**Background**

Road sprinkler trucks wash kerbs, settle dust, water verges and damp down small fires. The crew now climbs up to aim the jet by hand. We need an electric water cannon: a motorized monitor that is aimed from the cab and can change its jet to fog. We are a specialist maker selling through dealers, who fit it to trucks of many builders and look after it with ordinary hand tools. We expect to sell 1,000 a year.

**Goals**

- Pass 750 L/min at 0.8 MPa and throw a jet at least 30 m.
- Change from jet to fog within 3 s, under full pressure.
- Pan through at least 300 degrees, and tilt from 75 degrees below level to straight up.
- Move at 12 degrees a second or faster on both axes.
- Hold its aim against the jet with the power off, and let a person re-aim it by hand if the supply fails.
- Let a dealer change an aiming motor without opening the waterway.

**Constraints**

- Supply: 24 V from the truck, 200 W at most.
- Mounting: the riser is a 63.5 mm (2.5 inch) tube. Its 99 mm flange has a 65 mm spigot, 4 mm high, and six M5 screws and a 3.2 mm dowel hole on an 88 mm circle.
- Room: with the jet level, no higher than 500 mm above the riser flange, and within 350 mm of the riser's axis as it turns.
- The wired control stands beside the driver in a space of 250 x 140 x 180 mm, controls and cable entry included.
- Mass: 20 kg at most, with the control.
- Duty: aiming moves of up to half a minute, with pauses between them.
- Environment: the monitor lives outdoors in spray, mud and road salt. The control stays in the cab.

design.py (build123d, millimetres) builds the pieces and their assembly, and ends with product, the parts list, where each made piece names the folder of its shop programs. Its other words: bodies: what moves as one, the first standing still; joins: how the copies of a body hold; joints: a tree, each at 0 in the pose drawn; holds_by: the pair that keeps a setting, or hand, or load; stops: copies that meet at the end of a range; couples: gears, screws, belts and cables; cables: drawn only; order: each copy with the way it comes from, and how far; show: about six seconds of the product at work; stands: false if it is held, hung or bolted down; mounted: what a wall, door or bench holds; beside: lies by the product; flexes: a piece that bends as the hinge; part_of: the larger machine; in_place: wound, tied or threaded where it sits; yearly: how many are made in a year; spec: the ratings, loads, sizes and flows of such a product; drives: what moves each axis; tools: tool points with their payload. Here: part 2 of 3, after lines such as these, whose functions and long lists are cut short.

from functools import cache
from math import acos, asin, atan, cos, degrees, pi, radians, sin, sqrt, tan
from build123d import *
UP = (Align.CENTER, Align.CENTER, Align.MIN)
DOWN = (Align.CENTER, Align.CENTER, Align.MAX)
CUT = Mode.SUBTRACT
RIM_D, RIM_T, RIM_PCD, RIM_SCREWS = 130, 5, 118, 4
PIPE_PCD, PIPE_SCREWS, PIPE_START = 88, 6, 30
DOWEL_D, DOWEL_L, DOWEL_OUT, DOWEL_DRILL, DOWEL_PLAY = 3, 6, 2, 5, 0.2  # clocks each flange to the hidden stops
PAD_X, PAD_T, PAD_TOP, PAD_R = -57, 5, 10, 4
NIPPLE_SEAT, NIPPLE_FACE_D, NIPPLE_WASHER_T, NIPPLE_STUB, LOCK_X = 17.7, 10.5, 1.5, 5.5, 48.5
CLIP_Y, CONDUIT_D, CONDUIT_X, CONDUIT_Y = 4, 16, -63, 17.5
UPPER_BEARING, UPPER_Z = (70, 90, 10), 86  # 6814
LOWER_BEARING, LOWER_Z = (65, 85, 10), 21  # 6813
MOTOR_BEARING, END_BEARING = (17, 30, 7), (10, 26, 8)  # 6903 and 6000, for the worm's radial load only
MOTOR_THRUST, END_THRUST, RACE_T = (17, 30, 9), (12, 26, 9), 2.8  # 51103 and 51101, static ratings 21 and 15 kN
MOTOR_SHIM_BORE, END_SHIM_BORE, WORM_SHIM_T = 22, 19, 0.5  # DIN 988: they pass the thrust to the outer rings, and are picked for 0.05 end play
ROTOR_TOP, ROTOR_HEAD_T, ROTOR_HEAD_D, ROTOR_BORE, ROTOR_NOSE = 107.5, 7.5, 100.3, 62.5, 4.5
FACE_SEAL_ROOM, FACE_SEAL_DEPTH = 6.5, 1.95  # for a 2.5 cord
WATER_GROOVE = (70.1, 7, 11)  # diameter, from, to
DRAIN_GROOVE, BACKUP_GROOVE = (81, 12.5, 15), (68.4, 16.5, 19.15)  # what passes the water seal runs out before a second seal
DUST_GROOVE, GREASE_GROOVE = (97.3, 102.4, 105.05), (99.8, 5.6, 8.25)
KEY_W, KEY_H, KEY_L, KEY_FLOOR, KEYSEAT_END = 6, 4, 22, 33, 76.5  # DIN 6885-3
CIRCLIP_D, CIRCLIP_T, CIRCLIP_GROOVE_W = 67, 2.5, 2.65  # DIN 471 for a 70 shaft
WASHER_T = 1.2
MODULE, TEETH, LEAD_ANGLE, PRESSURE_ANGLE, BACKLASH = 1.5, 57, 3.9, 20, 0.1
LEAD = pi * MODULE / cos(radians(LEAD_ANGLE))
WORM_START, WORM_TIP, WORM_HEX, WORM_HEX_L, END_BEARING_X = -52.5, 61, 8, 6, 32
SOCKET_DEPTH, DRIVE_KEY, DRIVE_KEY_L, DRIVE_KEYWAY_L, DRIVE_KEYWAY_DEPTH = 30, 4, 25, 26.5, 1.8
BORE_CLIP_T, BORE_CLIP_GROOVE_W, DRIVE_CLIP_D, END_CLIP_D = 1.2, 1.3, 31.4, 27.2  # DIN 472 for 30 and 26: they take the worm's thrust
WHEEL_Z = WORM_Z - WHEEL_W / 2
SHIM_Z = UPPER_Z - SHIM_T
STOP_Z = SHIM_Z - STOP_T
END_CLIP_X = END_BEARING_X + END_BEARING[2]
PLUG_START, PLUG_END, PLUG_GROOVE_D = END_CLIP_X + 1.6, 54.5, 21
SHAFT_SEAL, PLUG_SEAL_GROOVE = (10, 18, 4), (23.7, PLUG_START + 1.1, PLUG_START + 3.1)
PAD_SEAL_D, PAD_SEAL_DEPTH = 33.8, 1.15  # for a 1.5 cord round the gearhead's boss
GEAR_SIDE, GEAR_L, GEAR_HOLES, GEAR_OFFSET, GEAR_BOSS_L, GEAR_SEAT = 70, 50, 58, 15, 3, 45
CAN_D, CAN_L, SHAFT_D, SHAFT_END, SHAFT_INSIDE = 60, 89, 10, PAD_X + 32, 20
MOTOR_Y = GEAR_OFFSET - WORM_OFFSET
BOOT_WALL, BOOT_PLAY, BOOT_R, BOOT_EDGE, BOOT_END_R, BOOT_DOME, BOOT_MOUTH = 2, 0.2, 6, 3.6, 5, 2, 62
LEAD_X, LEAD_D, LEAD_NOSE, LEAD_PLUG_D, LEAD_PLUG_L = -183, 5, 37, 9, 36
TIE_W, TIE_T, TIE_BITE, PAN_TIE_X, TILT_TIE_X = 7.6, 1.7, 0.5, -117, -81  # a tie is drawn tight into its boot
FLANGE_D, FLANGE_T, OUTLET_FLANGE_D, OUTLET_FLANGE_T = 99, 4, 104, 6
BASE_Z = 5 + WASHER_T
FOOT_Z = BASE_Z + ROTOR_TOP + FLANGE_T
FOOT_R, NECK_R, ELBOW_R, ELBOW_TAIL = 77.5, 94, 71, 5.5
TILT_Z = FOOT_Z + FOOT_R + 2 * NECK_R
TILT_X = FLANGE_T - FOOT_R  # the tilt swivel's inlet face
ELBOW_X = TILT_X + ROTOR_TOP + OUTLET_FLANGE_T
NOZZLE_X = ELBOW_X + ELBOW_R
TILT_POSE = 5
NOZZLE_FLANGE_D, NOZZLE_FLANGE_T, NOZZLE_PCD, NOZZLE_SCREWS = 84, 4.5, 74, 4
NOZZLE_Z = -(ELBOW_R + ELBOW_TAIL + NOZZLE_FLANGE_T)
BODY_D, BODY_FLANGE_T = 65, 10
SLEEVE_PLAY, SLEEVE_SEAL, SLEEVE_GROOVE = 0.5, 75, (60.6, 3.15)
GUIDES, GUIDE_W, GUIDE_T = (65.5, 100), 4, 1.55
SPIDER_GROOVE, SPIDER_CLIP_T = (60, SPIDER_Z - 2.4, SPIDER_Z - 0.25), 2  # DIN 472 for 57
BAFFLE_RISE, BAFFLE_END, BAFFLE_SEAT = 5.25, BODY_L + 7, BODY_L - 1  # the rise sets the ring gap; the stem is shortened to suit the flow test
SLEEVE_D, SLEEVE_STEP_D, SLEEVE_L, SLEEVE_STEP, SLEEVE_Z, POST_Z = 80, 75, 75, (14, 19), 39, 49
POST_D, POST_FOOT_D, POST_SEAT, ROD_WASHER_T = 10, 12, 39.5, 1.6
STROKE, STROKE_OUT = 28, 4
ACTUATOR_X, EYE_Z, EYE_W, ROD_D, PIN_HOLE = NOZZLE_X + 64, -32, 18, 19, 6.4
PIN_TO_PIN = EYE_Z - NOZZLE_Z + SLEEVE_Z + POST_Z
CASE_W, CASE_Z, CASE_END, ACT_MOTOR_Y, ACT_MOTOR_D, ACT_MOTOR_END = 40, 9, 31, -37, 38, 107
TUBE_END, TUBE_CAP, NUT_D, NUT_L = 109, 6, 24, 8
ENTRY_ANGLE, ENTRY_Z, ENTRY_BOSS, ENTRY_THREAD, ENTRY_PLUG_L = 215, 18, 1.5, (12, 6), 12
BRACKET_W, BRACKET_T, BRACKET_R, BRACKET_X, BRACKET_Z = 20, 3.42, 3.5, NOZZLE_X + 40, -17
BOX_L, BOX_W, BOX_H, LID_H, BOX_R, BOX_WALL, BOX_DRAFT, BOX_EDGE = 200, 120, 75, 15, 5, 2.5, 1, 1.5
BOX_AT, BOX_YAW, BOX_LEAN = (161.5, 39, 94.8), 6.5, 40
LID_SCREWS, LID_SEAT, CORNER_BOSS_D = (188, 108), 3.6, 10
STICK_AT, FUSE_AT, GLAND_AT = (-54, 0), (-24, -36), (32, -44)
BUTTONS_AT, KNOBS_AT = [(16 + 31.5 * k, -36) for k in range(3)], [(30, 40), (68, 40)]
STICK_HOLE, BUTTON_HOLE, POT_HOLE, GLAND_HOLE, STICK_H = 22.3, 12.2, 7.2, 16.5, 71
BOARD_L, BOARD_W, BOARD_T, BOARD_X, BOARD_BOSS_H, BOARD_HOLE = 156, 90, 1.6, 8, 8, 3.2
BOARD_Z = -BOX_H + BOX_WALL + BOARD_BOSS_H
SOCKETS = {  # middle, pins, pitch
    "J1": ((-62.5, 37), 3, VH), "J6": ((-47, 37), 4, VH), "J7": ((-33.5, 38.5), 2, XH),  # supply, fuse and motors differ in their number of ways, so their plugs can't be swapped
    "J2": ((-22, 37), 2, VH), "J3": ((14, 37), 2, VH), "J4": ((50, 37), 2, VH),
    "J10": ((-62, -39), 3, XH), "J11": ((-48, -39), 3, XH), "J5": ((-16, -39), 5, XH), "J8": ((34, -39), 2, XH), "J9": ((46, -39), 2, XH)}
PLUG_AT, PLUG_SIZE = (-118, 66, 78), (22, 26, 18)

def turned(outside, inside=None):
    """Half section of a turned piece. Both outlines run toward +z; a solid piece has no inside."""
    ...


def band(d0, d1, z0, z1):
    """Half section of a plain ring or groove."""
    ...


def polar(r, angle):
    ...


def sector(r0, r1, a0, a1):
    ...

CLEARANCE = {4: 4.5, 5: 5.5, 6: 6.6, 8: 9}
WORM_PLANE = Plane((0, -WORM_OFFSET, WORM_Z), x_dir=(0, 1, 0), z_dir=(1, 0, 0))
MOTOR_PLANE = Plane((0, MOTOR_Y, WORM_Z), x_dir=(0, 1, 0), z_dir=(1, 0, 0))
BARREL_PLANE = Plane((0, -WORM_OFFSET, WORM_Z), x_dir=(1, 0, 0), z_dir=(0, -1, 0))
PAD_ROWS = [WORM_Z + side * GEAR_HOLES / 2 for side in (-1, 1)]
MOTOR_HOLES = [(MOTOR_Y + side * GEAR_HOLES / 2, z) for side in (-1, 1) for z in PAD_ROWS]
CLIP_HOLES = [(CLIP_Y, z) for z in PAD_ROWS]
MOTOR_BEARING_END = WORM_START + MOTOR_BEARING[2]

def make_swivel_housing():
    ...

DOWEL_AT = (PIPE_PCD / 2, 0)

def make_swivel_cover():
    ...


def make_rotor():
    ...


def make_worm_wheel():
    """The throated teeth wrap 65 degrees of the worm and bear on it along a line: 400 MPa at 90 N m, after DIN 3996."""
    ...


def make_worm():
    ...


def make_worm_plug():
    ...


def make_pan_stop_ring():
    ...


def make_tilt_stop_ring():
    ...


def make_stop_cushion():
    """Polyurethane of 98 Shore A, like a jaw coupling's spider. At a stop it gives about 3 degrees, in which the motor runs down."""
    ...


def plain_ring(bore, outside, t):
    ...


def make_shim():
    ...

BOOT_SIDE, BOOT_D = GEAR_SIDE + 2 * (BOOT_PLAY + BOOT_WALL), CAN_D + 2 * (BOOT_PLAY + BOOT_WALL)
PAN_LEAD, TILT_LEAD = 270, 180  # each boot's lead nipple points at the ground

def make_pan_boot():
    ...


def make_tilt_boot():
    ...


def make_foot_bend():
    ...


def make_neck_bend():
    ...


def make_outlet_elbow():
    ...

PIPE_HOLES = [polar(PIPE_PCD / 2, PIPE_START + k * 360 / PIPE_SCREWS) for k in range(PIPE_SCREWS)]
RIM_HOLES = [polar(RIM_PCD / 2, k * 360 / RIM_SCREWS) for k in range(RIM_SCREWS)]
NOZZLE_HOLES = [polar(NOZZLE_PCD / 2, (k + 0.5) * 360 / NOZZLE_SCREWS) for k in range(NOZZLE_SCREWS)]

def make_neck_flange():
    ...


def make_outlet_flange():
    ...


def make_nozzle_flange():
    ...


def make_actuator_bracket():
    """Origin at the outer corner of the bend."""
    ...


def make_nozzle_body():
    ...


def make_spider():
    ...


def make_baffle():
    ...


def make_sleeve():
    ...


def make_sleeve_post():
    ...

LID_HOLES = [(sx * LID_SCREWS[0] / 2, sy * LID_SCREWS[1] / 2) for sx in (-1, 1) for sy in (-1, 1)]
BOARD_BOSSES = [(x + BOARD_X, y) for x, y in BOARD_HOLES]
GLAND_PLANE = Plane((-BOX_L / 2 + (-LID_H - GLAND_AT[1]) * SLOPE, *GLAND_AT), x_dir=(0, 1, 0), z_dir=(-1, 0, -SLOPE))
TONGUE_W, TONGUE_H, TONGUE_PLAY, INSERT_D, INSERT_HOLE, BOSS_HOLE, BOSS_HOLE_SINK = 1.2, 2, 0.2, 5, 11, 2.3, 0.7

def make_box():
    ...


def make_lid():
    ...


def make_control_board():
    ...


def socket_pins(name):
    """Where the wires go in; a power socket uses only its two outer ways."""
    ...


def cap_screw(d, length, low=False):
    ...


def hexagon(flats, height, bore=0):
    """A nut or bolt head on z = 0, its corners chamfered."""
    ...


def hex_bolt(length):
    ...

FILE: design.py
def pan_screw(d, length, head, high, point):
    with BuildPart() as screw:
        revolve(turned([(point[0], -length), (d, -length + point[1]), (d, 0), (head, 0), (head, 0.45 * high), (0.85 * head, 0.8 * high), (0.6 * head, high)]), Axis.Z)
        with Locations((0, 0, high)), PolarLocations(0, 2, angular_range=180):
            Box(0.52 * head, 0.12 * head, 0.58 * high, align=DOWN, mode=CUT)
    return screw.part


def o_ring(bore, cord):
    with BuildPart() as ring:
        Torus((bore + cord) / 2, cord / 2)
    return ring.part


def bearing_ring(size, outer):
    bore, outside, width = size
    split = bore + 0.32 * (outside - bore)
    with BuildPart() as ring:
        if outer:
            revolve(turned([(outside, 0, 0.3), (outside, width, 0.3)], [(split + 0.5, 0), (split + 0.5, width)]), Axis.Z)
        else:
            revolve(turned([(split, 0), (split, width)], [(bore, 0, 0.3), (bore, width, 0.3)]), Axis.Z)
    return ring.part


def thrust_race(size, turning):
    """A thrust ball bearing on z = 0: the housing washer with the balls in their cage, or the shaft washer above them."""
    bore, outside, height = size
    with BuildPart() as race:
        if turning:
            revolve(turned([(outside - 0.2, height - RACE_T), (outside - 0.2, height, 0.3)], [(bore, height - RACE_T), (bore, height, 0.3)]), Axis.Z)
        else:
            revolve(turned([(outside - 0.05, 0, 0.3), (outside - 0.05, RACE_T), (outside - 1.5, RACE_T), (outside - 1.5, height - RACE_T)], [(bore + 1, 0), (bore + 1, height - RACE_T)]), Axis.Z)
    return race.part


def make_shaft_seal():
    """Drawn as it is before the bore and the shaft squeeze it; its lip looks toward the grease."""
    bore, outside, width = SHAFT_SEAL
    with BuildPart() as seal:
        revolve(turned([(outside + 0.2, 0), (outside + 0.2, width, 0.4)], [(bore + 1.4, 0), (bore - 0.4, 0.9), (bore + 1.4, 2.6), (bore + 1.4, width)]), Axis.Z)
        revolve(band(bore + 3, outside - 2, 0, width - 1.4), Axis.Z, mode=CUT)
    return seal.part


def make_guide_ring():
    with BuildPart() as ring:
        revolve(band(BODY_D - 2 * GUIDE_T, BODY_D - 0.05, 0.05, GUIDE_W - 0.05), Axis.Z)
        Box(2, BODY_D, GUIDE_W, align=(Align.CENTER, Align.MIN, Align.MIN), mode=CUT)
    return ring.part


def make_dowel():
    with BuildPart() as dowel:
        revolve(turned([(DOWEL_D, 0, 0.3), (DOWEL_D, DOWEL_L, 0.3)]), Axis.Z)
    return dowel.part


def make_circlip():
    with BuildPart() as clip:
        with BuildSketch():
            with Locations((0, 1.5)):
                Circle(CIRCLIP_D / 2 + 5)
            with Locations(*[polar(CIRCLIP_D / 2 + 3.6, 270 + side * 9) for side in (-1, 1)]):
                Circle(3.6 + 0.4)
                Circle(1.5, mode=CUT)
            Circle(CIRCLIP_D / 2, mode=CUT)
            Rectangle(3, CIRCLIP_D, align=(Align.CENTER, Align.MAX), mode=CUT)
        extrude(amount=CIRCLIP_T)
    return clip.part


def bore_clip(groove, width, t):
    """A DIN 472 ring as it sits in its groove."""
    with BuildPart() as clip:
        with BuildSketch():
            Circle(groove / 2)
            with Locations((0, -width / 5)):
                Circle(groove / 2 - 0.8 * width, mode=CUT)
            with Locations(*[polar(groove / 2 - 0.75 * width, 270 + side * 22) for side in (-1, 1)]):
                Circle(0.65 * width)
                Circle(0.28 * width, mode=CUT)
            add(sector(1, groove, 258, 282), mode=CUT)
        extrude(amount=t)
    return clip.part


def parallel_key(width, height, length):
    with BuildPart() as key:
        Box(width, height, length, align=(Align.CENTER, Align.MIN, Align.MIN))
    return key.part


def make_grease_nipple():
    with BuildPart() as nipple:
        add(hexagon(7, 3))
        revolve(turned([(6, -NIPPLE_STUB, 0.5), (6, 3), (4.6, 3.8), (4.6, 5), (6.5, 6.2), (6.5, 7), (4.2, 9)]), Axis.Z)
    return nipple.part


def make_gearhead():
    with BuildPart() as head:
        with BuildSketch(Plane.XY.offset(PAD_X)):
            RectangleRounded(GEAR_SIDE, GEAR_SIDE, PAD_R)
            with GridLocations(GEAR_HOLES, GEAR_HOLES, 2, 2):
                Circle(CLEARANCE[5] / 2, mode=CUT)
        extrude(amount=-GEAR_L)
        fillet(head.faces().sort_by(Axis.Z)[0].outer_wire().edges(), 1.5)
        with Locations((0, 0, PAD_X - GEAR_SEAT)), GridLocations(GEAR_HOLES, GEAR_HOLES, 2, 2):
            Cylinder(4.7, GEAR_L, align=DOWN, mode=CUT)
        with Locations((-GEAR_OFFSET, 0, PAD_X)):  # the boss centres it in the barrel
            Cylinder(MOTOR_BEARING[1] / 2 - 0.03, GEAR_BOSS_L, align=UP)
            Cylinder(SHAFT_D / 2 + 0.03, 2 * SHAFT_INSIDE, mode=CUT)
            with Locations((0, 0, -SHAFT_INSIDE)):
                Cylinder(12.1, 8.1, align=UP, mode=CUT)
    return head.part


def make_motor_can():
    back = PAD_X - GEAR_L - CAN_L
    with BuildPart() as can:
        revolve(turned([(CAN_D, back, 2), (CAN_D, PAD_X - GEAR_L)]), Axis.Z)
        revolve(band(CAN_D - 1, CAN_D + 1, back + 18, back + 19), Axis.Z, mode=CUT)  # seam of the brush cap
    return can.part


DRIVE_KEY_Z, DRIVE_KEY_FLOOR = SHAFT_END - DRIVE_KEY_L - 2, SHAFT_D / 2 - 2.5


def make_gearmotor_shaft():
    inner = PAD_X - SHAFT_INSIDE + 0.05
    with BuildPart() as shaft:
        revolve(turned([(24, inner), (24, inner + 8), (SHAFT_D - 0.03, inner + 8), (SHAFT_D - 0.03, SHAFT_END, 0.5)]), Axis.Z)
        with Locations((DRIVE_KEY_FLOOR, 0, DRIVE_KEY_Z)):
            Box(DRIVE_KEY, DRIVE_KEY, DRIVE_KEY_L, align=(Align.MIN, Align.CENTER, Align.MIN), mode=CUT)
    return shaft.part


def make_conduit_clip():
    """Origin under its screw; the conduit runs along y."""
    eye = (CONDUIT_Y - CLIP_Y, PAD_X - CONDUIT_X)
    with BuildPart() as clip:
        with BuildSketch(Plane.XZ):
            with Locations(eye):
                Circle(CONDUIT_D / 2 + 1)
            with Locations((-4, 0)):
                Rectangle(eye[0], 1, align=(Align.MIN, Align.MIN))
            with Locations(eye):
                Circle(CONDUIT_D / 2 + 0.1, mode=CUT)
        extrude(amount=5, both=True)
        Cylinder(5.2 / 2, 1, align=UP, mode=CUT)
    return clip.part


def make_pan_tie():
    r = BOOT_D / 2 - TIE_BITE
    with BuildPart() as tie:
        with BuildSketch():
            Circle(r + TIE_T)
            with Locations(Rot(0, 0, 250) * Pos(r + 3, 0)):
                RectangleRounded(6, 9, 1)
            with BuildLine():  # the uncut tail
                tail = ThreePointArc(polar(r + 3, 248), (-52, -56), (-100, -MOTOR_PLANE.origin.Z - BASE_Z + 3))
                offset(tail, TIE_T / 2)
            make_face()
            Circle(r, mode=CUT)
        extrude(amount=TIE_W / 2, both=True)
    return tie.part


def make_tilt_tie():
    with BuildPart() as tie:
        with BuildSketch():
            side, corner = BOOT_SIDE - 2 * TIE_BITE, BOOT_R - TIE_BITE
            RectangleRounded(side + 2 * TIE_T, side + 2 * TIE_T, corner + TIE_T)
            with Locations((-3, -side / 2 - 3)):
                RectangleRounded(10, 6, 1)
                Rectangle(TIE_T, 7, align=(Align.CENTER, Align.MAX))
            RectangleRounded(side, side, corner, mode=CUT)
        extrude(amount=TIE_W / 2, both=True)
    return tie.part


def screw_tube_section():
    with BuildSketch() as section:
        Polygon((-8, 18), (-15.5, 11), (-15.5, -13), (-11, -17.5), (11, -17.5), (15.5, -13), (15.5, 11), (8, 18), align=None)
        fillet(section.vertices(), 1.5)
    return section.sketch


NUT_Z = TUBE_END - STROKE + STROKE_OUT - NUT_L
ENTRY = Plane(Vector(0, ACT_MOTOR_Y, ENTRY_Z) + Vector(polar(CASE_W / 2 + ENTRY_BOSS, ENTRY_ANGLE)), x_dir=(0, 0, 1), z_dir=polar(1, ENTRY_ANGLE))


def make_actuator_case():
    with BuildPart() as case:
        with BuildSketch(Plane.XY.offset(CASE_Z)):
            Polygon((-10, 20), (-CASE_W / 2, 10), (-CASE_W / 2, ACT_MOTOR_Y), (CASE_W / 2, ACT_MOTOR_Y), (CASE_W / 2, 10), (10, 20), align=None)
            with Locations((0, ACT_MOTOR_Y)):
                Circle(CASE_W / 2)
        outline = extrude(amount=CASE_END - CASE_Z).faces().sort_by(Axis.Z)[0]
        fillet(case.edges().group_by(Axis.Z)[0], 1.5)
        with BuildSketch(Plane.XY.offset(CASE_END - 6.5), Plane.XY.offset(CASE_END - 3.5)):  # seams between the gear case and its two plates
            Rectangle(200, 200)
            offset(Pos(0, 0, -CASE_Z) * outline, -0.5, mode=CUT)
        extrude(amount=0.5, mode=CUT)
        with Locations(ENTRY):  # socket for the plug
            Cylinder(CONDUIT_D / 2 - 0.5, ENTRY_BOSS + 2, align=DOWN)
            Cylinder(ENTRY_THREAD[0] / 2, ENTRY_THREAD[1] + 2, align=DOWN, mode=CUT)
        with BuildSketch(Plane.XY.offset(CASE_Z)):  # rear eye
            Rectangle(EYE_W, EYE_W)
        extrude(amount=-CASE_Z - 7)
        chamfer(case.edges().filter_by(Axis.Z).group_by(Axis.Z)[0], 2)
        with Locations(Plane.YZ):
            Cylinder(PIN_HOLE / 2, EYE_W, mode=CUT)
        extrude(Plane.XY.offset(CASE_END) * screw_tube_section(), TUBE_END - CASE_END, dir=(0, 0, 1))
        with BuildSketch(Plane.XY.offset(CASE_END)):  # seam at the tube's gasket
            add(screw_tube_section())
            offset(screw_tube_section(), -0.6, mode=CUT)
        extrude(amount=1, mode=CUT)
        with Locations((0, -18, CASE_END)):  # lug between tube and motor
            Box(30, 8, 9, align=UP)
        with Locations((0, ACT_MOTOR_Y, CASE_END)):
            Cylinder(ACT_MOTOR_D / 2 - 0.5, ACT_MOTOR_END - CASE_END, align=UP)
            for z, high in ((0, 4), (5, ACT_MOTOR_END - CASE_END - 11), (ACT_MOTOR_END - CASE_END - 5, 4.5)):  # the can between its end shields, a seam at each
                with Locations((0, 0, z)):
                    Cylinder(ACT_MOTOR_D / 2, high, align=UP)
        heads = [Plane((0, 18, z), z_dir=(0, 1, 0)) for z in (CASE_END + 7, TUBE_END - 7)] + [Plane((15, -19, CASE_END + 5), z_dir=(1, 0, 0))]
        heads += [Plane((x, y, CASE_Z), z_dir=(0, 0, -1)) for x, y in ((0, ACT_MOTOR_Y - 14), (-14, 8), (14, 8))]
        with Locations(*heads):
            Cone(3, 2.3, 1, align=UP)
            with Locations((0, 0, 1)), PolarLocations(0, 2, angular_range=180):
                Box(3, 0.7, 0.8, align=DOWN, mode=CUT)
        with Locations((0, 0, TUBE_END)):
            Cylinder(NUT_D / 2 + 0.05, STROKE + NUT_L, align=DOWN, mode=CUT)
    return case.part


def make_actuator_cap():
    with BuildPart() as cap:
        extrude(Plane.XY.offset(TUBE_END) * screw_tube_section(), TUBE_CAP, dir=(0, 0, 1))
        Cylinder(ROD_D / 2 + 0.05, 2 * PIN_TO_PIN, mode=CUT)
    return cap.part


def make_actuator_plug():
    d, length = ENTRY_THREAD
    with BuildPart() as plug:
        revolve(turned([(d, -length, 0.5), (d, 0), (CONDUIT_D, 0, 0.3), (CONDUIT_D, ENTRY_PLUG_L, 0.5)]), Axis.Z)
    return plug.part


def make_plug_tie():
    with BuildPart() as tie:
        with BuildSketch():
            Circle(CONDUIT_D / 2 + 1)
            with Locations((-CONDUIT_D / 2 - 1.5, 0)):
                RectangleRounded(3, 4.5, 0.5)
            Circle(CONDUIT_D / 2, mode=CUT)
        extrude(amount=3.6)
    return tie.part


def make_lead_connector():
    """Plug and socket, mated at z = 0."""
    with BuildPart() as connector:
        for side in (-1, 1):
            outline = [(LEAD_PLUG_D - 1, 0), (LEAD_PLUG_D, 0.5), (LEAD_PLUG_D, LEAD_PLUG_L / 2 - 6), (LEAD_D + 1.5, LEAD_PLUG_L / 2)]
            revolve(turned([(d, side * z) for d, z in outline][::side]), Axis.Z)
    return connector.part


def make_actuator_rod():
    with BuildPart() as rod:
        revolve(turned([(NUT_D, NUT_Z), (NUT_D, NUT_Z + NUT_L), (ROD_D, NUT_Z + NUT_L), (ROD_D, PIN_TO_PIN + 9, 0.8)]), Axis.Z)
        with Locations(Plane.YZ), Locations((0, PIN_TO_PIN)):
            Cylinder(PIN_HOLE / 2, ROD_D, mode=CUT)
    return rod.part


STICK_BODY, STICK_PIVOT = (36, 44), 6


def panel_part(outline, lugs):
    """A turned body through the panel, with solder lugs at its lower end."""
    with BuildPart() as part:
        revolve(turned(outline), Axis.Z)
        with Locations(*[(x, y, outline[0][1]) for x, y in lugs]):
            Box(0.6, 2.8, LUG_L, align=DOWN)
    return part.part


LUG_L = 5
TWO_LUGS, POT_LUGS, STICK_LUGS = [(-2.5, 0), (2.5, 0)], [(-4.5, 0), (0, 0), (4.5, 0)], [(x, -12) for x in (-12, -6, 0, 6, 12)]
BUTTON_DEPTH, FUSE_DEPTH, POT_DEPTH = 18, 28, 12


def make_joystick_body():
    with BuildPart() as body:
        with Locations((0, 0, -BOX_WALL)):
            Box(STICK_BODY[0], STICK_BODY[0], STICK_BODY[1], align=DOWN)
        chamfer(body.edges().filter_by(Axis.Z), 4)
        revolve(turned([(22, -BOX_WALL), (22, STICK_PIVOT + 3, 0.5)]), Axis.Z)
        with Locations(*[(x, y, -BOX_WALL - STICK_BODY[1]) for x, y in STICK_LUGS]):
            Box(0.6, 2.8, LUG_L, align=DOWN)
        with Locations((0, 0, STICK_PIVOT)):
            Sphere(7.05, mode=CUT)
    return body.part


def make_joystick_lever():
    with BuildPart() as lever:
        revolve(turned([(6, STICK_PIVOT), (6, STICK_H, 0.5)]), Axis.Z)
        with Locations((0, 0, STICK_PIVOT)):
            Sphere(7)
    return lever.part


def make_joystick_ball():
    with BuildPart() as ball:
        with Locations((0, 0, STICK_H)):
            Sphere(11.5)
            Cylinder(6 / 2, 12, align=DOWN, mode=CUT)
    return ball.part


def make_joystick_boot():
    folds = [(43, 6), (36, 14), (28, 22), (19, 30)]  # diameter and top of each fold
    with BuildPart() as boot:
        with BuildSketch(Plane.XZ) as section:
            for d, top in folds:
                with Locations((0, top)):
                    Rectangle(d / 2, min(top, 8), align=(Align.MIN, Align.MAX))
            with Locations((0, 35)):
                Rectangle(5.5, 5, align=(Align.MIN, Align.MAX))
            fillet([v for v in section.vertices() if (2 * round(v.X, 1), round(v.Y)) in folds], 3)
            Polygon((0, 0), (18.5, 0), (18.5, 0.6), (16.1, 1), (16.1, 5), (15, 11), (6, 26), (2.8, 32), (2.8, 35), (0, 35), align=None, mode=CUT)  # stretched over ring and lever
        revolve(axis=Axis.Z)
    return boot.part


def make_button_body():
    with BuildPart() as button:
        add(panel_part([(11, -BUTTON_DEPTH), (11, -10), (12, -10), (12, 0)], TWO_LUGS))
        with BuildSketch():
            RectangleRounded(15, 15, 1)
        extrude(amount=3.5)
    return button.part


def make_button_cap():
    with BuildPart() as cap:
        with BuildSketch(Plane.XY.offset(3.5)):
            RectangleRounded(10.5, 10.5, 0.8)
        extrude(amount=4, taper=4)
    return cap.part


def make_fuse_holder():
    with BuildPart() as holder:
        add(panel_part([(10.5, -FUSE_DEPTH), (10.5, -10), (12, -10), (12, 0), (17.5, 0), (17.5, 4, 0.6), (13.5, 4), (13, 14.5, 1)], TWO_LUGS))
        with Locations((0, 0, 6)), PolarLocations(7, 16):
            Cylinder(0.7, 9, align=UP, mode=CUT)
    return holder.part


def make_potentiometer():
    return panel_part([(16.5, -POT_DEPTH), (16.5, -BOX_WALL), (7, -BOX_WALL), (7, 4), (6, 4), (6, 13, 0.5)], POT_LUGS)


def make_knob():
    with BuildPart() as knob:
        revolve(turned([(16, 0.6), (16, 3), (13, 5.5), (11.5, 16, 0.8)], [(12.5, 0.6), (12.5, 3), (7.5, 3), (7.5, 4.5), (6, 4.5), (6, 13), (0, 13), (0, 16)]), Axis.Z)
        with Locations((0, 0, 6)), PolarLocations(6.7, 12):
            Cylinder(0.9, 10, align=UP, mode=CUT)
        with Locations((-3, 0, 16)):  # pointer
            Box(6, 1, 0.5, align=DOWN, mode=CUT)
    return knob.part


def make_insert():
    with BuildPart() as insert:
        revolve(band(4, INSERT_D, -8, 0), Axis.Z)
    return insert.part


def make_gland():
    with BuildPart() as gland:
        add(hexagon(19, 3.5))
        revolve(turned([(16, -8), (16, 0), (15.2, 0), (15.2, 5.5), (21.2, 5.5, 0.5), (21.2, 19), (20.1, 20.1), (15.2, 25)]), Axis.Z)
        Cylinder(8 / 2, 60, mode=CUT)
    return gland.part


def make_harness_connector():
    """Plug and socket, mated at x = 0."""
    length, width, high = PLUG_SIZE
    with BuildPart() as connector:
        Box(length, width, high, align=(Align.MIN, Align.CENTER, Align.CENTER))
        Box(length, width + 3, high + 3, align=(Align.MAX, Align.CENTER, Align.CENTER))
        fillet(connector.edges().filter_by(Axis.X), 1.2)
        with Locations((0, 0, high / 2)):  # latch
            Box(16, 9, 4, align=UP)
        with Locations(Plane.YZ.offset(length), Plane.ZY.offset(length) * Rot(0, 0, 90)), GridLocations(6, 8, 4, 2):
            Box(4.5, 6, 3, align=DOWN, mode=CUT)
    return connector.part


# ---------------------------------------------------------------- where things stand
FLIP = Rot(180, 0, 0)
PAN = Pos(0, 0, BASE_Z)
TILT = Location(Plane((TILT_X, 0, TILT_Z), x_dir=(0, 1, 0), z_dir=(1, 0, 0)))
SWIVELS = (PAN, TILT)
ROTOR_ANGLES = (0, PIPE_START + TILT_POSE)
ROTORS = [s * Rot(0, 0, a) for s, a in zip(SWIVELS, ROTOR_ANGLES)]
BARRELS = [s * Location(WORM_PLANE) for s in SWIVELS]
WORMS = [b * Rot(0, 0, -TEETH * a % 360) for b, a in zip(BARRELS, ROTOR_ANGLES)]
MOTORS = [s * Location(MOTOR_PLANE) for s in SWIVELS]
HEAD = Pos(0, 0, TILT_Z) * Rot(TILT_POSE, 0, 0)  # all that tilts: x is the tilt axis
NOZZLE = HEAD * Pos(NOZZLE_X, 0, NOZZLE_Z) * FLIP
ACTUATOR = HEAD * Pos(ACTUATOR_X, 0, EYE_Z) * FLIP
EYE_PIN = HEAD * Pos(0, 0, EYE_Z) * Rot(0, 90, 0)  # z runs along the bolt
ROD_PIN = HEAD * Pos(0, 0, EYE_Z - PIN_TO_PIN) * Rot(0, 90, 0)
FOOT_FLANGE, TOP_FLANGE, OUT_FLANGE = ROTORS[0] * Pos(0, 0, ROTOR_TOP), TILT * FLIP, ROTORS[1] * Pos(0, 0, ROTOR_TOP)
BOX = Pos(BOX_AT) * Rot(0, 0, BOX_YAW) * Rot(BOX_LEAN, 0, 0)
STICK = BOX * Pos(STICK_AT)
GLAND = BOX * Location(GLAND_PLANE)
PLUG = Pos(PLUG_AT)
ACTUATOR_PLUG = ACTUATOR * Location(ENTRY)
LEAD_PLUGS = [Location(Plane((-150, MOTOR_Y, 22), z_dir=(1, 0, 0))), Location(Plane((-4, -147, 298), z_dir=(0.3, 1, 0)))]
COVER_SEATS = [s * Pos(at) * FLIP for s in SWIVELS for at in RIM_HOLES]
FLANGE_SEATS = [f * Pos(*at, FLANGE_T) for f in (FOOT_FLANGE, TOP_FLANGE) for at in PIPE_HOLES]
UNDER_BEND = PIPE_SCREWS + 1  # this seat has room for a 3 mm key only, so its screw has a low head
OUTLET_SEATS = [OUT_FLANGE * Pos(*at, OUTLET_FLANGE_T) for at in PIPE_HOLES]
ON_PAD = lambda x, y, z: Location(Plane((x, y, z), x_dir=(0, 1, 0), z_dir=(-1, 0, 0)))

if __name__ == "__main__":
    over_washer = Pos(0, 0, WASHER_T)
    spring_washer, face_seal, button_body, button_cap = plain_ring(5.1, 9.2, WASHER_T), o_ring(65, 2.5), make_button_body(), make_button_cap()
    cover_screw, flange_screw, outlet_screw, motor_screw, clip_screw, lock_screw, nozzle_screw = (cap_screw(*s) for s in ((5, 14), (5, 12), (5, 14), (5, 50), (5, 6), (5, 10), (4, 12)))
    lid_screw, board_screw = pan_screw(4, 20, 8, 3.1, (3.1, 0.5)), pan_screw(2.9, 9.5, 5.5, 2.4, (0.6, 2.3))
    assembly = Compound(children=[
        *[s * make_swivel_housing() for s in SWIVELS],  # Swivel housing
        *[s * make_swivel_cover() for s in SWIVELS],  # Swivel cover
        *[r * make_rotor() for r in ROTORS],  # Rotor
        *[r * Rot(0, 0, 90) * make_worm_wheel() for r in ROTORS],  # Worm wheel
        *[r * Pos(0, KEY_FLOOR, WHEEL_Z) * parallel_key(KEY_W, KEY_H, KEY_L) for r in ROTORS],  # Wheel key
        *[r * Rot(0, 0, 90) * Pos(0, 0, STOP_Z) * make_stop_cushion() for r in ROTORS],  # Stop cushion
        ROTORS[0] * Pos(0, 0, STOP_Z) * make_pan_stop_ring(),  # Pan stop ring-1
        ROTORS[1] * Pos(0, 0, STOP_Z) * make_tilt_stop_ring(),  # Tilt stop ring-1
        *[r * Pos(0, 0, SHIM_Z) * make_shim() for r in ROTORS],  # Shim
        *[r * Pos(0, 0, WHEEL_Z - CIRCLIP_T) * make_circlip() for r in ROTORS],  # Circlip
        *[s * Pos(0, 0, UPPER_Z) * bearing_ring(UPPER_BEARING, True) for s in SWIVELS],  # Upper bearing outer
        *[s * Pos(0, 0, UPPER_Z) * bearing_ring(UPPER_BEARING, False) for s in SWIVELS],  # Upper bearing inner
        *[s * Pos(0, 0, LOWER_Z) * bearing_ring(LOWER_BEARING, True) for s in SWIVELS],  # Lower bearing outer
        *[s * Pos(0, 0, LOWER_Z) * bearing_ring(LOWER_BEARING, False) for s in SWIVELS],  # Lower bearing inner
        *[s * Pos(0, 0, sum(WATER_GROOVE[1:]) / 2) * o_ring(64.5, 3) for s in SWIVELS],  # Water seal
        *[s * Pos(0, 0, sum(BACKUP_GROOVE[1:]) / 2) * o_ring(64.5, 2) for s in SWIVELS],  # Backup seal
        *[s * Pos(0, 0, sum(DUST_GROOVE[1:]) / 2) * o_ring(97, 2) for s in SWIVELS],  # Dust seal
        *[s * Pos(0, 0, sum(GREASE_GROOVE[1:]) / 2) * o_ring(99.5, 2) for s in SWIVELS],  # Cover seal
        *[end * Pos(*DOWEL_AT, DOWEL_OUT - DOWEL_L) * make_dowel() for s, r in zip(SWIVELS, ROTORS) for end in (s * FLIP, r * Pos(0, 0, ROTOR_TOP))],  # Dowel
        *[w * make_worm() for w in WORMS],  # Worm
        *[b * Pos(0, 0, WORM_START) * bearing_ring(MOTOR_BEARING, True) for b in BARRELS],  # Drive bearing outer
        *[b * Pos(0, 0, WORM_START) * bearing_ring(MOTOR_BEARING, False) for b in BARRELS],  # Drive bearing inner
        *[b * Pos(0, 0, END_BEARING_X) * bearing_ring(END_BEARING, True) for b in BARRELS],  # End bearing outer
        *[b * Pos(0, 0, END_BEARING_X) * bearing_ring(END_BEARING, False) for b in BARRELS],  # End bearing inner
        *[b * Pos(0, 0, MOTOR_BEARING_END) * plain_ring(MOTOR_SHIM_BORE, MOTOR_BEARING[1] - 0.1, WORM_SHIM_T) for b in BARRELS],  # Drive shim
        *[b * Pos(0, 0, END_BEARING_X - WORM_SHIM_T) * plain_ring(END_SHIM_BORE, END_BEARING[1] - 0.1, WORM_SHIM_T) for b in BARRELS],  # End shim
        *[b * Pos(0, 0, MOTOR_BEARING_END + WORM_SHIM_T) * thrust_race(MOTOR_THRUST, False) for b in BARRELS],  # Drive thrust bearing outer
        *[b * Pos(0, 0, MOTOR_BEARING_END + WORM_SHIM_T) * thrust_race(MOTOR_THRUST, True) for b in BARRELS],  # Drive thrust bearing inner
        *[b * Pos(0, 0, END_BEARING_X - WORM_SHIM_T) * FLIP * thrust_race(END_THRUST, False) for b in BARRELS],  # End thrust bearing outer
        *[b * Pos(0, 0, END_BEARING_X - WORM_SHIM_T) * FLIP * thrust_race(END_THRUST, True) for b in BARRELS],  # End thrust bearing inner
        *[b * Pos(0, 0, WORM_START - BORE_CLIP_T) * bore_clip(DRIVE_CLIP_D, 3, BORE_CLIP_T) for b in BARRELS],  # Drive circlip
        *[b * Pos(0, 0, END_CLIP_X) * bore_clip(END_CLIP_D, 2.8, BORE_CLIP_T) for b in BARRELS],  # End circlip
        *[b * make_worm_plug() for b in BARRELS],  # Worm plug
        *[b * Pos(0, 0, PLUG_START) * make_shaft_seal() for b in BARRELS],  # Shaft seal
        *[b * Pos(0, 0, sum(PLUG_SEAL_GROOVE[1:]) / 2) * o_ring(23, 1.5) for b in BARRELS],  # Plug seal
        *[b * Pos(0, 0, PAD_X + PAD_SEAL_DEPTH / 2) * o_ring(30, 1.5) for b in BARRELS],  # Gearhead seal
        *[s * Location(BARREL_PLANE) * Pos(LOCK_X, 0, PLUG_GROOVE_D / 2 + 10) * lock_screw for s in SWIVELS],  # Lock screw
        *[s * Location(BARREL_PLANE) * Pos(0, 0, NIPPLE_SEAT) * plain_ring(6.2, 9.9, NIPPLE_WASHER_T) for s in SWIVELS],  # Nipple washer
        *[s * Location(BARREL_PLANE) * Pos(0, 0, NIPPLE_SEAT + NIPPLE_WASHER_T) * make_grease_nipple() for s in SWIVELS],  # Grease nipple
        *[m * make_gearhead() for m in MOTORS],  # Gearhead
        *[m * make_motor_can() for m in MOTORS],  # Motor
        *[w * make_gearmotor_shaft() for w in WORMS],  # Gearmotor shaft
        *[w * Rot(0, 0, -90) * Pos(0, DRIVE_KEY_FLOOR, DRIVE_KEY_Z) * parallel_key(DRIVE_KEY, DRIVE_KEY, DRIVE_KEY_L) for w in WORMS],  # Drive key
        *[s * ON_PAD(PAD_X - GEAR_SEAT, *at) * motor_screw for s in SWIVELS for at in MOTOR_HOLES],  # Motor screw
        *[s * ON_PAD(PAD_X, *at) * make_conduit_clip() for s in SWIVELS for at in CLIP_HOLES],  # Conduit clip
        *[s * ON_PAD(PAD_X - 1, *at) * clip_screw for s in SWIVELS for at in CLIP_HOLES],  # Clip screw
        MOTORS[0] * make_pan_boot(),  # Pan boot-1
        MOTORS[1] * make_tilt_boot(),  # Tilt boot-1
        MOTORS[0] * Pos(0, 0, PAN_TIE_X) * make_pan_tie(),  # Pan tie-1
        MOTORS[1] * Pos(0, 0, TILT_TIE_X) * make_tilt_tie(),  # Tilt tie-1
        *[seat * spring_washer for seat in COVER_SEATS + FLANGE_SEATS + OUTLET_SEATS],  # Spring washer
        *[seat * over_washer * cover_screw for seat in COVER_SEATS],  # Cover screw
        *[seat * over_washer * flange_screw for k, seat in enumerate(FLANGE_SEATS) if k != UNDER_BEND],  # Flange screw
        FLANGE_SEATS[UNDER_BEND] * over_washer * cap_screw(5, 12, low=True),  # Low screw-1
        *[seat * over_washer * outlet_screw for seat in OUTLET_SEATS],  # Outlet screw
        *[f * Pos(0, 0, -FACE_SEAL_DEPTH / 2) * face_seal for f in (FOOT_FLANGE, TOP_FLANGE, OUT_FLANGE)],  # Flange seal
        *[f * make_neck_flange() for f in (FOOT_FLANGE, TOP_FLANGE)],  # Neck flange
        Pos(0, 0, FOOT_Z) * make_foot_bend(),  # Foot bend-1
        Location(Plane((-FOOT_R, 0, FOOT_Z + FOOT_R), x_dir=(0, 0, -1), z_dir=(-1, 0, 0))) * make_neck_bend(),  # Neck bend-1

        Pos(-FOOT_R - NECK_R, 0, TILT_Z - NECK_R) * Rot(0, 0, 180) * make_neck_bend(),  # Neck bend-2
        OUT_FLANGE * make_outlet_flange(),  # Outlet flange-1
        HEAD * Location(Plane((ELBOW_X, 0, 0), x_dir=(0, 0, 1), z_dir=(1, 0, 0))) * make_outlet_elbow(),  # Outlet elbow-1
        NOZZLE * FLIP * make_nozzle_flange(),  # Nozzle flange-1
        HEAD * Pos(BRACKET_X, 0, BRACKET_Z) * make_actuator_bracket(),  # Actuator bracket-1
        NOZZLE * Pos(0, 0, FACE_SEAL_DEPTH / 2) * o_ring(57, 2.5),  # Nozzle seal-1
        NOZZLE * make_nozzle_body(),  # Nozzle body-1
        *[NOZZLE * FLIP * Pos(*at, NOZZLE_FLANGE_T) * nozzle_screw for at in NOZZLE_HOLES],  # Nozzle screw
        NOZZLE * make_spider(),  # Spider-1
        NOZZLE * Pos(0, 0, SPIDER_GROOVE[2] - SPIDER_CLIP_T) * bore_clip(SPIDER_GROOVE[0], 5.1, SPIDER_CLIP_T),  # Spider circlip-1
        NOZZLE * make_baffle(),  # Baffle-1
        NOZZLE * Pos(0, 0, BAFFLE_SEAT) * cap_screw(8, 50),  # Baffle screw-1
        NOZZLE * Pos(0, 0, SLEEVE_SEAL) * o_ring(60.5, 2.5),  # Sleeve seal-1
        *[NOZZLE * Pos(0, 0, z) * make_guide_ring() for z in GUIDES],  # Guide ring
        NOZZLE * Pos(0, 0, SLEEVE_Z) * make_sleeve(),  # Sleeve-1
        ROD_PIN * Pos(0, 0, NOZZLE_X + POST_SEAT) * make_sleeve_post(),  # Sleeve post-1
        ROD_PIN * Pos(0, 0, ACTUATOR_X + ROD_D / 2) * plain_ring(6.1, 11.8, ROD_WASHER_T),  # Rod washer-1
        ROD_PIN * Pos(0, 0, ACTUATOR_X + ROD_D / 2 + ROD_WASHER_T) * hex_bolt(30),  # Rod bolt-1
        ACTUATOR * make_actuator_case(),  # Actuator-1
        ACTUATOR * make_actuator_cap(),  # Actuator cap-1
        ACTUATOR * make_actuator_rod(),  # Actuator rod-1
        ACTUATOR_PLUG * make_actuator_plug(),  # Actuator plug-1
        ACTUATOR_PLUG * Pos(0, 0, ENTRY_PLUG_L / 2) * make_plug_tie(),  # Plug tie-1
        EYE_PIN * Pos(0, 0, ACTUATOR_X + EYE_W / 2) * plain_ring(6.4, 12, 1.6),  # Eye washer-1
        EYE_PIN * Pos(0, 0, ACTUATOR_X + EYE_W / 2 + 1.6) * hex_bolt(50),  # Eye bolt-1
        *[EYE_PIN * Pos(0, 0, x) * hexagon(10, 5.2, 6) for x in (ACTUATOR_X - EYE_W / 2 - 5.2, BRACKET_X, BRACKET_X - BRACKET_T - 5.2)],  # Eye nut
        BOX * make_box(),  # Box-1
        BOX * make_lid(),  # Lid-1
        *[BOX * Pos(*at, -LID_H) * make_insert() for at in LID_HOLES],  # Insert
        *[BOX * Pos(*at, -LID_SEAT) * lid_screw for at in LID_HOLES],  # Lid screw
        BOX * Pos(BOARD_X, 0, BOARD_Z) * make_control_board(),  # Control board-1
        *[BOX * Pos(*at, BOARD_Z + BOARD_T) * board_screw for at in BOARD_BOSSES],  # Board screw
        GLAND * make_gland(),  # Gland-1
        GLAND * Pos(0, 0, -BOX_WALL - 5) * hexagon(22, 5, 16),  # Gland nut-1
        STICK * make_joystick_body(),  # Joystick-1
        STICK * make_joystick_lever(),  # Joystick lever-1
        STICK * plain_ring(22, 34, 4),  # Joystick ring-1
        STICK * make_joystick_boot(),  # Joystick boot-1
        STICK * make_joystick_ball(),  # Joystick ball-1
        *[BOX * Pos(at) * button_body for at in BUTTONS_AT[:2]],  # Pattern button
        *[BOX * Pos(at) * button_cap for at in BUTTONS_AT[:2]],  # Pattern button cap
        BOX * Pos(BUTTONS_AT[2]) * button_body,  # Power button-1
        BOX * Pos(BUTTONS_AT[2]) * button_cap,  # Power button cap-1
        BOX * Pos(FUSE_AT) * make_fuse_holder(),  # Fuse holder-1
        *[BOX * Pos(*at, -BOX_WALL - 2.5) * hexagon(14, 2.5, 12) for at in (*BUTTONS_AT, FUSE_AT)],  # Panel nut
        *[BOX * Pos(at) * make_potentiometer() for at in KNOBS_AT],  # Potentiometer
        *[BOX * Pos(at) * hexagon(10, 2, 7) for at in KNOBS_AT],  # Potentiometer nut
        *[BOX * Pos(at) * Rot(0, 0, -40) * make_knob() for at in KNOBS_AT],  # Knob
        PLUG * make_harness_connector(),  # Harness connector-1
        *[at * make_lead_connector() for at in LEAD_PLUGS],  # Lead connector
    ])


# ---------------------------------------------------------------- product
def place(frame, *point):
    return list((frame * Pos(*point)).position)


def way(frame, *direction):
    return [round(b - a, 6) for a, b in zip(place(frame, 0, 0, 0), place(frame, *direction))]


def copies(name, first, last=None):
    return [f"{name}-{k}" for k in range(first, (last or first) + 1)]


def own(name, swivel, count=1):
    """The copies of a piece in swivel 0 (pan) or 1 (tilt)."""
    return copies(name, swivel * count + 1, (swivel + 1) * count)


def cable(d, finish, *runs):
    """Each run is a body and its points; a point with six numbers brings its own direction."""
    stops = [(body, p) for body, *points in runs for p in points]
    through = []
    for k, (body, p) in enumerate(stops):
        before, here, after = (Vector(*stops[min(max(i, 0), len(stops) - 1)][1][:3]) for i in (k - 1, k, k + 1))
        legs = [leg.normalized() for leg in (here - before, after - here) if leg.length]
        through.append([body, list(here), list((Vector(*p[3:]) if len(p) > 3 else sum(legs, Vector())).normalized())])
    return {"d": d, "finish": finish, "through": through}


def heading(frame, point, direction):
    return (*place(frame, *point), *way(frame, *direction))


def coil(loops, start, steps=8):
    """Points round loops of (centre x, centre y, half width, half depth, near height, far height), clockwise from the angle start."""
    points = []
    for k in range((len(loops) - 1) * steps + 1):
        turn, part = min(k // steps, len(loops) - 2), k / steps
        x, y, a, b, near, far = (u + (v - u) * (part - turn) for u, v in zip(loops[turn], loops[turn + 1]))
        c, s = polar(1, start - 360 * part)
        points.append((x + a * c, y + b * s, far + (near - far) * ((1 - s) / 2) ** 2))
    return points


def wire(start, socket, pin, finish, d, loop):
    """From a lug or the gland over the (x, y, z) of its loop, and down into one of the board's sockets."""
    x, y = socket_pins(socket)[pin]
    down = [heading(BOX, (x + BOARD_X, y, BOARD_Z + BOARD_T + above), (0, 0, -1)) for above in (16, 0)]
    return cable(d, finish, ("base", start, *[place(BOX, u + pin * d, v + pin * d, w) for u, v, w in loop], *down))


def panel_wires(at, lugs, depth, socket, loop, d=1.6):
    colours = ("red", "black", "yellow", "blue", "green")
    return [wire(heading(BOX, (at[0] + x, at[1] + y, -depth - LUG_L), (0, 0, -1)), socket, k, f"{colours[k]} plastic", d, loop) for k, (x, y) in enumerate(lugs)]


def in_clips(frame, sense):
    return [heading(frame, (CONDUIT_X, CONDUIT_Y, z), (0, 0, 1)) for z in (PAD_ROWS[0] - 5, PAD_ROWS[1] + 5)][::sense]


def out_of_plug(side, y):
    """From the crimps inside the connector to its back."""
    return [heading(PLUG, (side * x, y, 0), (side, 0, 0)) for x in (PLUG_SIZE[0] / 2, PLUG_SIZE[0])]


def motor_lead(body, k, angle, *onward):
    """From the motor through its boot to the plug, and from the socket on to the conduit."""
    x, y = polar(1, angle)
    out = [heading(MOTORS[k], (r * x, r * y, LEAD_X), (x, y, 0)) for r in (CAN_D / 2, LEAD_NOSE)]
    plug, socket = ([heading(LEAD_PLUGS[k], (0, 0, z * LEAD_PLUG_L), (0, 0, 1)) for z in ends] for ends in ((-0.5, -0.25), (0.25, 0.5)))
    return [cable(LEAD_D, "black rubber", (body, *points)) for points in ([*out, *plug], [*socket, *onward])]


def bared_cores(jacket):
    """The cores between the end of the box cable's jacket and the connector."""
    ways = [(y, z) for z in (4, -4) for y in (9, 3, -3, -9)]
    return [cable(2, f"{colour} plastic", ("base", heading(PLUG, (jacket, y / 4, z / 2), (-1, 0, 0)), *[heading(PLUG, (x, y, z), (-1, 0, 0)) for x in (PLUG_SIZE[0], PLUG_SIZE[0] / 2)]))
            for colour, (y, z) in zip((c for _, pair in CORES for c in pair), ways)]


# Supply: 24 V from the truck, on the two-core lead (2 x 1.5 mm2), through the harness connector to the three-way J1, and the 10 A panel fuse on the four-way J6.
# Control rail, 24 V, 0.1 A: through the power button on J7 to the joystick, the buttons and the regulator. Rail 12 V, 55 mA: timers, shunt amplifiers, comparators, latches, gate drivers.
# Pan motor, 4.9 A: relays K1 and K2, MOSFET Q1, resettable fuse, J2, cores 3 and 4, its lead connector. Tilt motor likewise: K3 and K4, Q2, J3, cores 5 and 6.
# Actuator, with its own end switches: K5 and K6, Q3, resettable fuse, J4, cores 7 and 8, its plug.
# Each stage latches off for the rest of the pulse at its limit, 5.3 A for a motor and 0.7 A for the actuator. After half a second of stall it stays off until the stick or button is let go.
# Inputs: joystick on J5, which runs one motor at a time, spray and jet buttons on J8 and J9, speed knobs on J10 and J11.
# The panel's leads are looped, over 200 long: the lid lies beside the box while they are plugged in.
# The red power button drops all relays and gates. There are no brakes or encoders: the worms hold the aim, and the operator watches the jet.
CORES = (("J1", ("black", "red")), ("J2", ("blue", "yellow")), ("J3", ("green", "white")), ("J4", ("brown", "grey")))
CONDUIT = cable(CONDUIT_D, "black plastic",
    ("base", (10, 128, 9), (52, 165, 9), (20, 208, 9), (-50, 212, 9), (-112, 182, 9), (-150, 130, 9), (-148, 76, 8), (-118, 44, 8), (-88, 28, 8, 1, -0.42, 0), *in_clips(PAN, 1),
     (-80, 9, 138)),
    ("turret", (-127, -10, 149), (-190, -21, 160), (-250, -25, 192), (-286, -35, 270), (-258, -56, 354), (-195, -72, 395), (-125, -76, 404), (-75, -73, 402), *in_clips(TILT, 1), (66, -57, 390), (120, -49, 372)),
    ("head", (182, -36, 351), (216, -10, 359), (231, 24, 398), (205, 39, 436), (165, 47, 442), (128, 54, 417), (116, 62, 382), (125, 67, 350),
     heading(ACTUATOR_PLUG, (0, 0, ENTRY_PLUG_L), (0, 0, -1))))
MOTOR_CABLE = cable(9, "black rubber", ("base", *out_of_plug(-1, 5), (-160, 86, 64), (-146, 116, 48), (-124, 165, 44), (-118, 225, 38),
    (-70, 284, 34), (20, 294, 34), (90, 240, 42), (86, 152, 56), (42, 109, 66), (-25, 100, 74), (-72, 128, 80), (-89, 195, 80), (-66, 248, 75),
    (-18, 284, 69), (60, 262, 66), (96, 205, 60), (80, 136, 52), (25, 96, 50), (-45, 100, 50), (-105, 140, 48),
    *coil([(-18, 195, 116, 104, 50, 30), (-12, 196, 120, 110, 42, 22), (-16, 200, 128, 118, 31, 14), (-10, 198, 122, 114, 21, 13), (-14, 206, 136, 128, 10, 4.5), (-8, 200, 112, 108, 4.5, 4.5)], 170),
    (-85, 265, 4.5), (-20, 262, 4.5), (-20, 205, 22), (-62, 150, 9), (-30, 120, 9), (10, 128, 9)))
SUPPLY_END = (-160, 233, 14)
SUPPLY_LEAD = cable(7, "black rubber", ("base", *out_of_plug(-1, -5), (-162, 64, 58), (-164, 88, 26), (-182, 135, 14), (-201, 190, 10),
    *coil([(-33, 222, 170, 147, 3.5, 3.5), (-30, 216, 158, 134, 12, 3.5)], 175)[:-2], (-75, 96, 28), (-135, 140, 26), (-146, 195, 18), SUPPLY_END))
GLAND_INSIDE, JACKET_END = heading(GLAND, (0, 0, -12), (0, 0, -1)), PLUG_SIZE[0] + 14
CABLES = [
    CONDUIT, MOTOR_CABLE, SUPPLY_LEAD,
    cable(2.6, "red plastic", ("base", SUPPLY_END, (-174, 215, 12), (-168, 160, 3))),
    cable(2.6, "blue plastic", ("base", SUPPLY_END, (-172, 240, 13), (-186, 238, 10))),
    cable(7.8, "black rubber", ("base", heading(PLUG, (JACKET_END, 0, 0), (1, 0, 0)), (-35, 70, 82), heading(GLAND, (0, 0, 25), (0, 0, -1)), GLAND_INSIDE)),
    *bared_cores(JACKET_END),
    *motor_lead("base", 0, PAN_LEAD, (-110, -28, 22), (-98, -2, 17), (-92, 26, 10)),
    *motor_lead("turret", 1, TILT_LEAD, (7, -110, 303), (-8, -88, 304), (-34, -72, 304), (-53, -66, 314), (-55, -66, 345), (-55, -64, 394)),
    *[wire(GLAND_INSIDE, socket, pin, f"{colour} plastic", 2, [(-74, 34 + 3 * k, -38), (SOCKETS[socket][0][0], 35 + 3 * k, -34)])
      for k, (socket, colours) in enumerate(CORES) for pin, colour in enumerate(colours)],
    *panel_wires(STICK_AT, STICK_LUGS, BOX_WALL + STICK_BODY[1], "J5", [(-36, -12, -57), (-8, -8, -48), (32, 2, -40), (50, -12, -30), (34, -24, -26), (4, -30, -28)]),
    *panel_wires(FUSE_AT, TWO_LUGS, FUSE_DEPTH, "J6", [(-12, -26, -44), (20, -16, -42), (46, -4, -40), (46, 12, -36), (16, 14, -30), (-8, 22, -26), (-27, 33, -28)], 2.4),
    *[w for (x, y), socket in zip(BUTTONS_AT[:2], ("J8", "J9"))
      for w in panel_wires((x, y), TWO_LUGS, BUTTON_DEPTH, socket, [(x - 10, -18, -32), (x - 30, 4, -28), (x - 18, 28, -24), (x + 18, 26, -22), (x + 36, 0, -22), (SOCKETS[socket][0][0] + 14, -24, -30)])],
    *panel_wires(BUTTONS_AT[2], TWO_LUGS, BUTTON_DEPTH, "J7", [(86, -14, -34), (76, 16, -28), (40, -14, -14), (8, -4, -14), (-15, 29, -20)]),
    *[w for (x, y), socket in zip(KNOBS_AT, ("J10", "J11"))
      for w in panel_wires((x, y), POT_LUGS, POT_DEPTH, socket, [(x + 14, 30, -30), (x + 23, 2, -28), (x - 6, -12, -18), (-4, -14, -14), (-28, -23, -16), (SOCKETS[socket][0][0] + 12, -32, -28)])],
]


def swivel_fixed(k):
    singles = ("Swivel housing", "Swivel cover", "Upper bearing outer", "Lower bearing outer", "Water seal", "Backup seal", "Cover seal", "Drive bearing outer", "End bearing outer",
               "Drive thrust bearing outer", "End thrust bearing outer", "Drive shim", "End shim", "Drive circlip", "End circlip", "Worm plug", "Shaft seal", "Plug seal",
               "Lock screw", "Nipple washer", "Grease nipple", "Gearhead seal", "Gearhead", "Motor", "Lead connector")
    return [*[c for name in singles for c in own(name, k)], own("Dowel", k, 2)[0], *own("Motor screw", k, 4), *own("Conduit clip", k, 2), *own("Clip screw", k, 2),
            *own("Cover screw", k, RIM_SCREWS), *own("Spring washer", k, RIM_SCREWS), f"{SIDES[k]} boot-1", f"{SIDES[k]} tie-1"]


def swivel_turning(k):
    singles = ("Rotor", "Worm wheel", "Wheel key", "Stop cushion", "Shim", "Circlip", "Upper bearing inner", "Lower bearing inner", "Dust seal")
    return [*[c for name in singles for c in own(name, k)], own("Dowel", k, 2)[1], f"{SIDES[k]} stop ring-1"]


def swivel_worm(k):
    return [c for name in ("Worm", "Drive bearing inner", "End bearing inner", "Drive thrust bearing inner", "End thrust bearing inner", "Gearmotor shaft", "Drive key") for c in own(name, k)]


def put(names, frame, direction, travel, **more):
    return {"put": names, "from": way(frame, *direction), "travel": travel, **more}


def with_washers(screws, washers, seats):
    """Screws that come with their spring washers captive under their heads."""
    return [{"group": f"{screw} with washer", "steps": [{"put": [screw]}, put([washer], seat, (0, 0, -1), 16)]} for screw, washer, seat in zip(screws, washers, seats)]


def round_a_tube(flange, holes, lift, screws):
    """The screws of a flange come in from the side, under the bend, and drop into their holes."""
    aside = lambda x, y: way(flange, *((x, y, 0) if abs(y) > abs(x) else (x, 3 * y, 0)))
    return [{"put": [name], "path": [way(flange, 0, 0, lift), [2 * v for v in aside(*at)]]} for name, at in zip(screws, holes)]


def bolt_flange(flange, lift, screws, washers):
    return [*with_washers(screws, washers, [flange] * PIPE_SCREWS), *round_a_tube(flange, PIPE_HOLES, lift, [f"@{screw} with washer" for screw in screws])]


def swivel_steps(k):
    s, inlet, outlet, motor, free_end, side = SWIVELS[k], (0, 0, -1), (0, 0, 1), (-1, 0, 0), (1, 0, 0), (0, -1, 0)
    one = lambda *names: [c for name in names for c in own(name, k)]
    bearing = lambda name: one(f"{name} bearing outer", f"{name} bearing inner")
    rotor, wheel, cover, plug, drive = (f"{SIDES[k]} {part}" for part in ("rotor", "wheel", "cover", "plug", "gearmotor"))
    dowels, screws = own("Dowel", k, 2), own("Cover screw", k, RIM_SCREWS)
    return [
        {"put": one("Swivel housing")},
        put(bearing("Upper"), s, inlet, 100),
        {"group": rotor, "steps": [{"put": one("Rotor")}, put(dowels[1:], s, outlet, 6), put(one("Dust seal"), s, outlet, 10)]},
        put([f"@{rotor}"], s, outlet, 110),
        put(one("Shim"), s, inlet, 90),
        put([f"{SIDES[k]} stop ring-1"], s, inlet, 90),
        {"group": wheel, "steps": [{"put": one("Worm wheel")}, put(one("Stop cushion"), s, outlet, 12)]},
        put([f"@{wheel}"], s, inlet, 85),
        put(one("Wheel key"), s, inlet, 85),
        put(one("Circlip"), s, inlet, 60),
        {"group": cover, "steps": [{"put": one("Swivel cover")}, put(dowels[:1], s, inlet, 6), put(one("Water seal"), s, inlet, 15), put(one("Backup seal"), s, outlet, 16),
                                   put(one("Cover seal"), s, outlet, 28), put(bearing("Lower"), s, outlet, 15)]},
        put([f"@{cover}"], s, inlet, 35),
        *with_washers(screws, own("Spring washer", k, RIM_SCREWS), COVER_SEATS[k * RIM_SCREWS:]),
        *[put([f"@{screw} with washer"], s, inlet, 20) for screw in screws],
        put(one("Worm"), s, motor, 120, lead=LEAD, at=place(BARRELS[k], 0, 0, 0)),
        *[step for name, end in (("Drive", motor), ("End", free_end)) for step in (
            put(bearing(f"{name} thrust"), s, end, 40), put(one(f"{name} shim"), s, end, 35), put(bearing(name), s, end, 30), put(one(f"{name} circlip"), s, end, 25))],
        {"group": plug, "steps": [{"put": one("Worm plug")}, put(one("Shaft seal"), s, motor, 6), put(one("Plug seal"), s, motor, 6)]},
        put([f"@{plug}"], s, free_end, 22),
        put(one("Lock screw", "Nipple washer"), s, side, 15),
        put(one("Grease nipple"), s, side, 15),
        {"group": drive, "steps": [{"put": one("Gearhead", "Motor", "Gearmotor shaft")}, put(one("Gearhead seal"), s, free_end, 35), put(one("Drive key"), WORMS[k], (1, 0, 0), 5)]},
        put([f"@{drive}"], s, motor, 40),
        put(own("Motor screw", k, 4), s, motor, 150),
        put([f"{SIDES[k]} boot-1"], s, motor, 160),
        {"put": [f"{SIDES[k]} tie-1"], "in_place": "tied"},
        put(own("Conduit clip", k, 2), s, (0, 1, 0), 30),
        put(own("Clip screw", k, 2), s, motor, 10),
    ]


SIDES = ("Pan", "Tilt")
WORLD, ABOVE, BELOW = Location(), (0, 0, 1), (0, 0, -1)
FIRST_WASHER = 2 * RIM_SCREWS + 1
FOOT_WASHERS, TOP_WASHERS, OUTLET_WASHERS = (copies("Spring washer", FIRST_WASHER + k * PIPE_SCREWS, FIRST_WASHER + (k + 1) * PIPE_SCREWS - 1) for k in range(3))
NECK_SCREWS = [*copies("Flange screw", 1, UNDER_BEND), "Low screw-1", *copies("Flange screw", UNDER_BEND + 1, 2 * PIPE_SCREWS - 1)]
GOOSENECK = ["Neck flange-1", "Foot bend-1", "Neck bend-1", "Neck bend-2", "Neck flange-2"]
ELBOW = ["Outlet flange-1", "Outlet elbow-1", "Nozzle flange-1", "Actuator bracket-1"]
STAINLESS = "stainless steel 304"
BRIGHT, BLASTED = "polished stainless steel", "matt stainless steel"


def made(folder, material=STAINLESS, finish="stainless steel"):
    return {"folder": folder, "material": material, "finish": finish}


def bought(name, material, finish=None, **more):
    return {"bought": name, "material": material, "finish": finish or material, **more}


def thread(male, d, pitch, z0, z1, at=(0, 0)):
    return [{"male": male, "d": d, "pitch": pitch, "from": [*at, z0], "to": [*at, z1]}]


fastener = lambda name, **more: bought(name, STAINLESS, "stainless steel", **more)
seal = lambda size: bought(f"ORING {size}", "rubber NBR", "black rubber")
GEARMOTOR = "DC gear motor 24 V 90 W, 4.9 A, short-time duty, frame 3GN, 25:1, 128 rpm, 5.4 N m"
UPPER, LOWER = "stainless ball bearing S6814-2RS C3 70x90x10", "stainless ball bearing S6813-2RS C3 65x85x10"
DRIVE_THRUST_NAME, END_THRUST_NAME = "thrust ball bearing 51103 17x30x9", "thrust ball bearing 51101 12x26x9"
XTL = "linear actuator XTL 24 V DC 2 A, 1000 N, 12 mm/s, stroke 28, with end switches, IP65"
JOYSTICK = "four-way joystick switch 22 mm, spring return, 24 V 3 A"
PUSH, LATCH = "square push button 12 mm, momentary, 24 V 3 A", "square push button 12 mm, latching, 24 V 3 A"
POT, CONNECTOR = "potentiometer 100k, 16 mm, M7 bush", "keyed plug and socket, mated, 8-way, 6.3 mm blades, 15 A"
RED = "#ee2a2e rubber"

product = {
    "name": "Electric water cannon, 2.5 inch, 24 V",
    "yearly": 1000,
    "part_of": "road sprinkler truck",
    "stands": False,
    "mounted": ["Swivel cover-1"],
    "beside": ["Box-1"],
    "pieces": {
        "Swivel housing": made("swivel_housing", finish=BLASTED),
        "Swivel cover": made("swivel_cover"),
        "Rotor": made("rotor"),
        "Worm wheel": made("worm_wheel", "phosphor bronze", "bronze"),
        "Worm": made("worm", "stainless steel 420"),
        "Worm plug": made("worm_plug", "brass C360", "brass"),
        "Pan stop ring": made("pan_stop_ring", "stainless steel 420"),
        "Tilt stop ring": made("tilt_stop_ring", "stainless steel 420"),
        "Stop cushion": made("stop_cushion", "TPU", "red plastic"),
        "Shim": made("shim"),
        "Pan boot": made("pan_boot", "silicone", RED),
        "Tilt boot": made("tilt_boot", "silicone", RED),
        "Neck flange": made("neck_flange", finish=BRIGHT),
        "Foot bend": made("foot_bend", finish=BRIGHT),
        "Neck bend": made("neck_bend", finish=BRIGHT),
        "Outlet flange": made("outlet_flange", finish=BRIGHT),
        "Outlet elbow": made("outlet_elbow", finish=BRIGHT),
        "Nozzle flange": made("nozzle_flange", finish=BRIGHT),
        "Actuator bracket": made("actuator_bracket", finish=BRIGHT),
        "Nozzle body": made("nozzle_body"),
        "Spider": made("spider"),
        "Baffle": made("baffle"),
        "Sleeve": made("sleeve"),
        "Sleeve post": made("sleeve_post"),
        "Box": made("box", "ABS", "#e9e8e4 plastic"),
        "Lid": made("lid", "ABS", "#e9e8e4 plastic"),
        "Control board": made("control_board", "FR4", "green plastic"),
        "Wheel key": bought("parallel key DIN 6885-3 B 6x4x22, C45K", "steel C45", "steel"),
        "Drive key": bought("parallel key 4x4x25, C45K", "steel C45", "steel"),  # the size that a 3GN gearhead's shaft takes
        "Circlip": bought("circlip DIN 471 70x2.5", "spring steel", "blackened steel", flexible=True),
        "Drive circlip": bought("circlip DIN 472 30x1.2", "spring steel", "blackened steel", flexible=True),
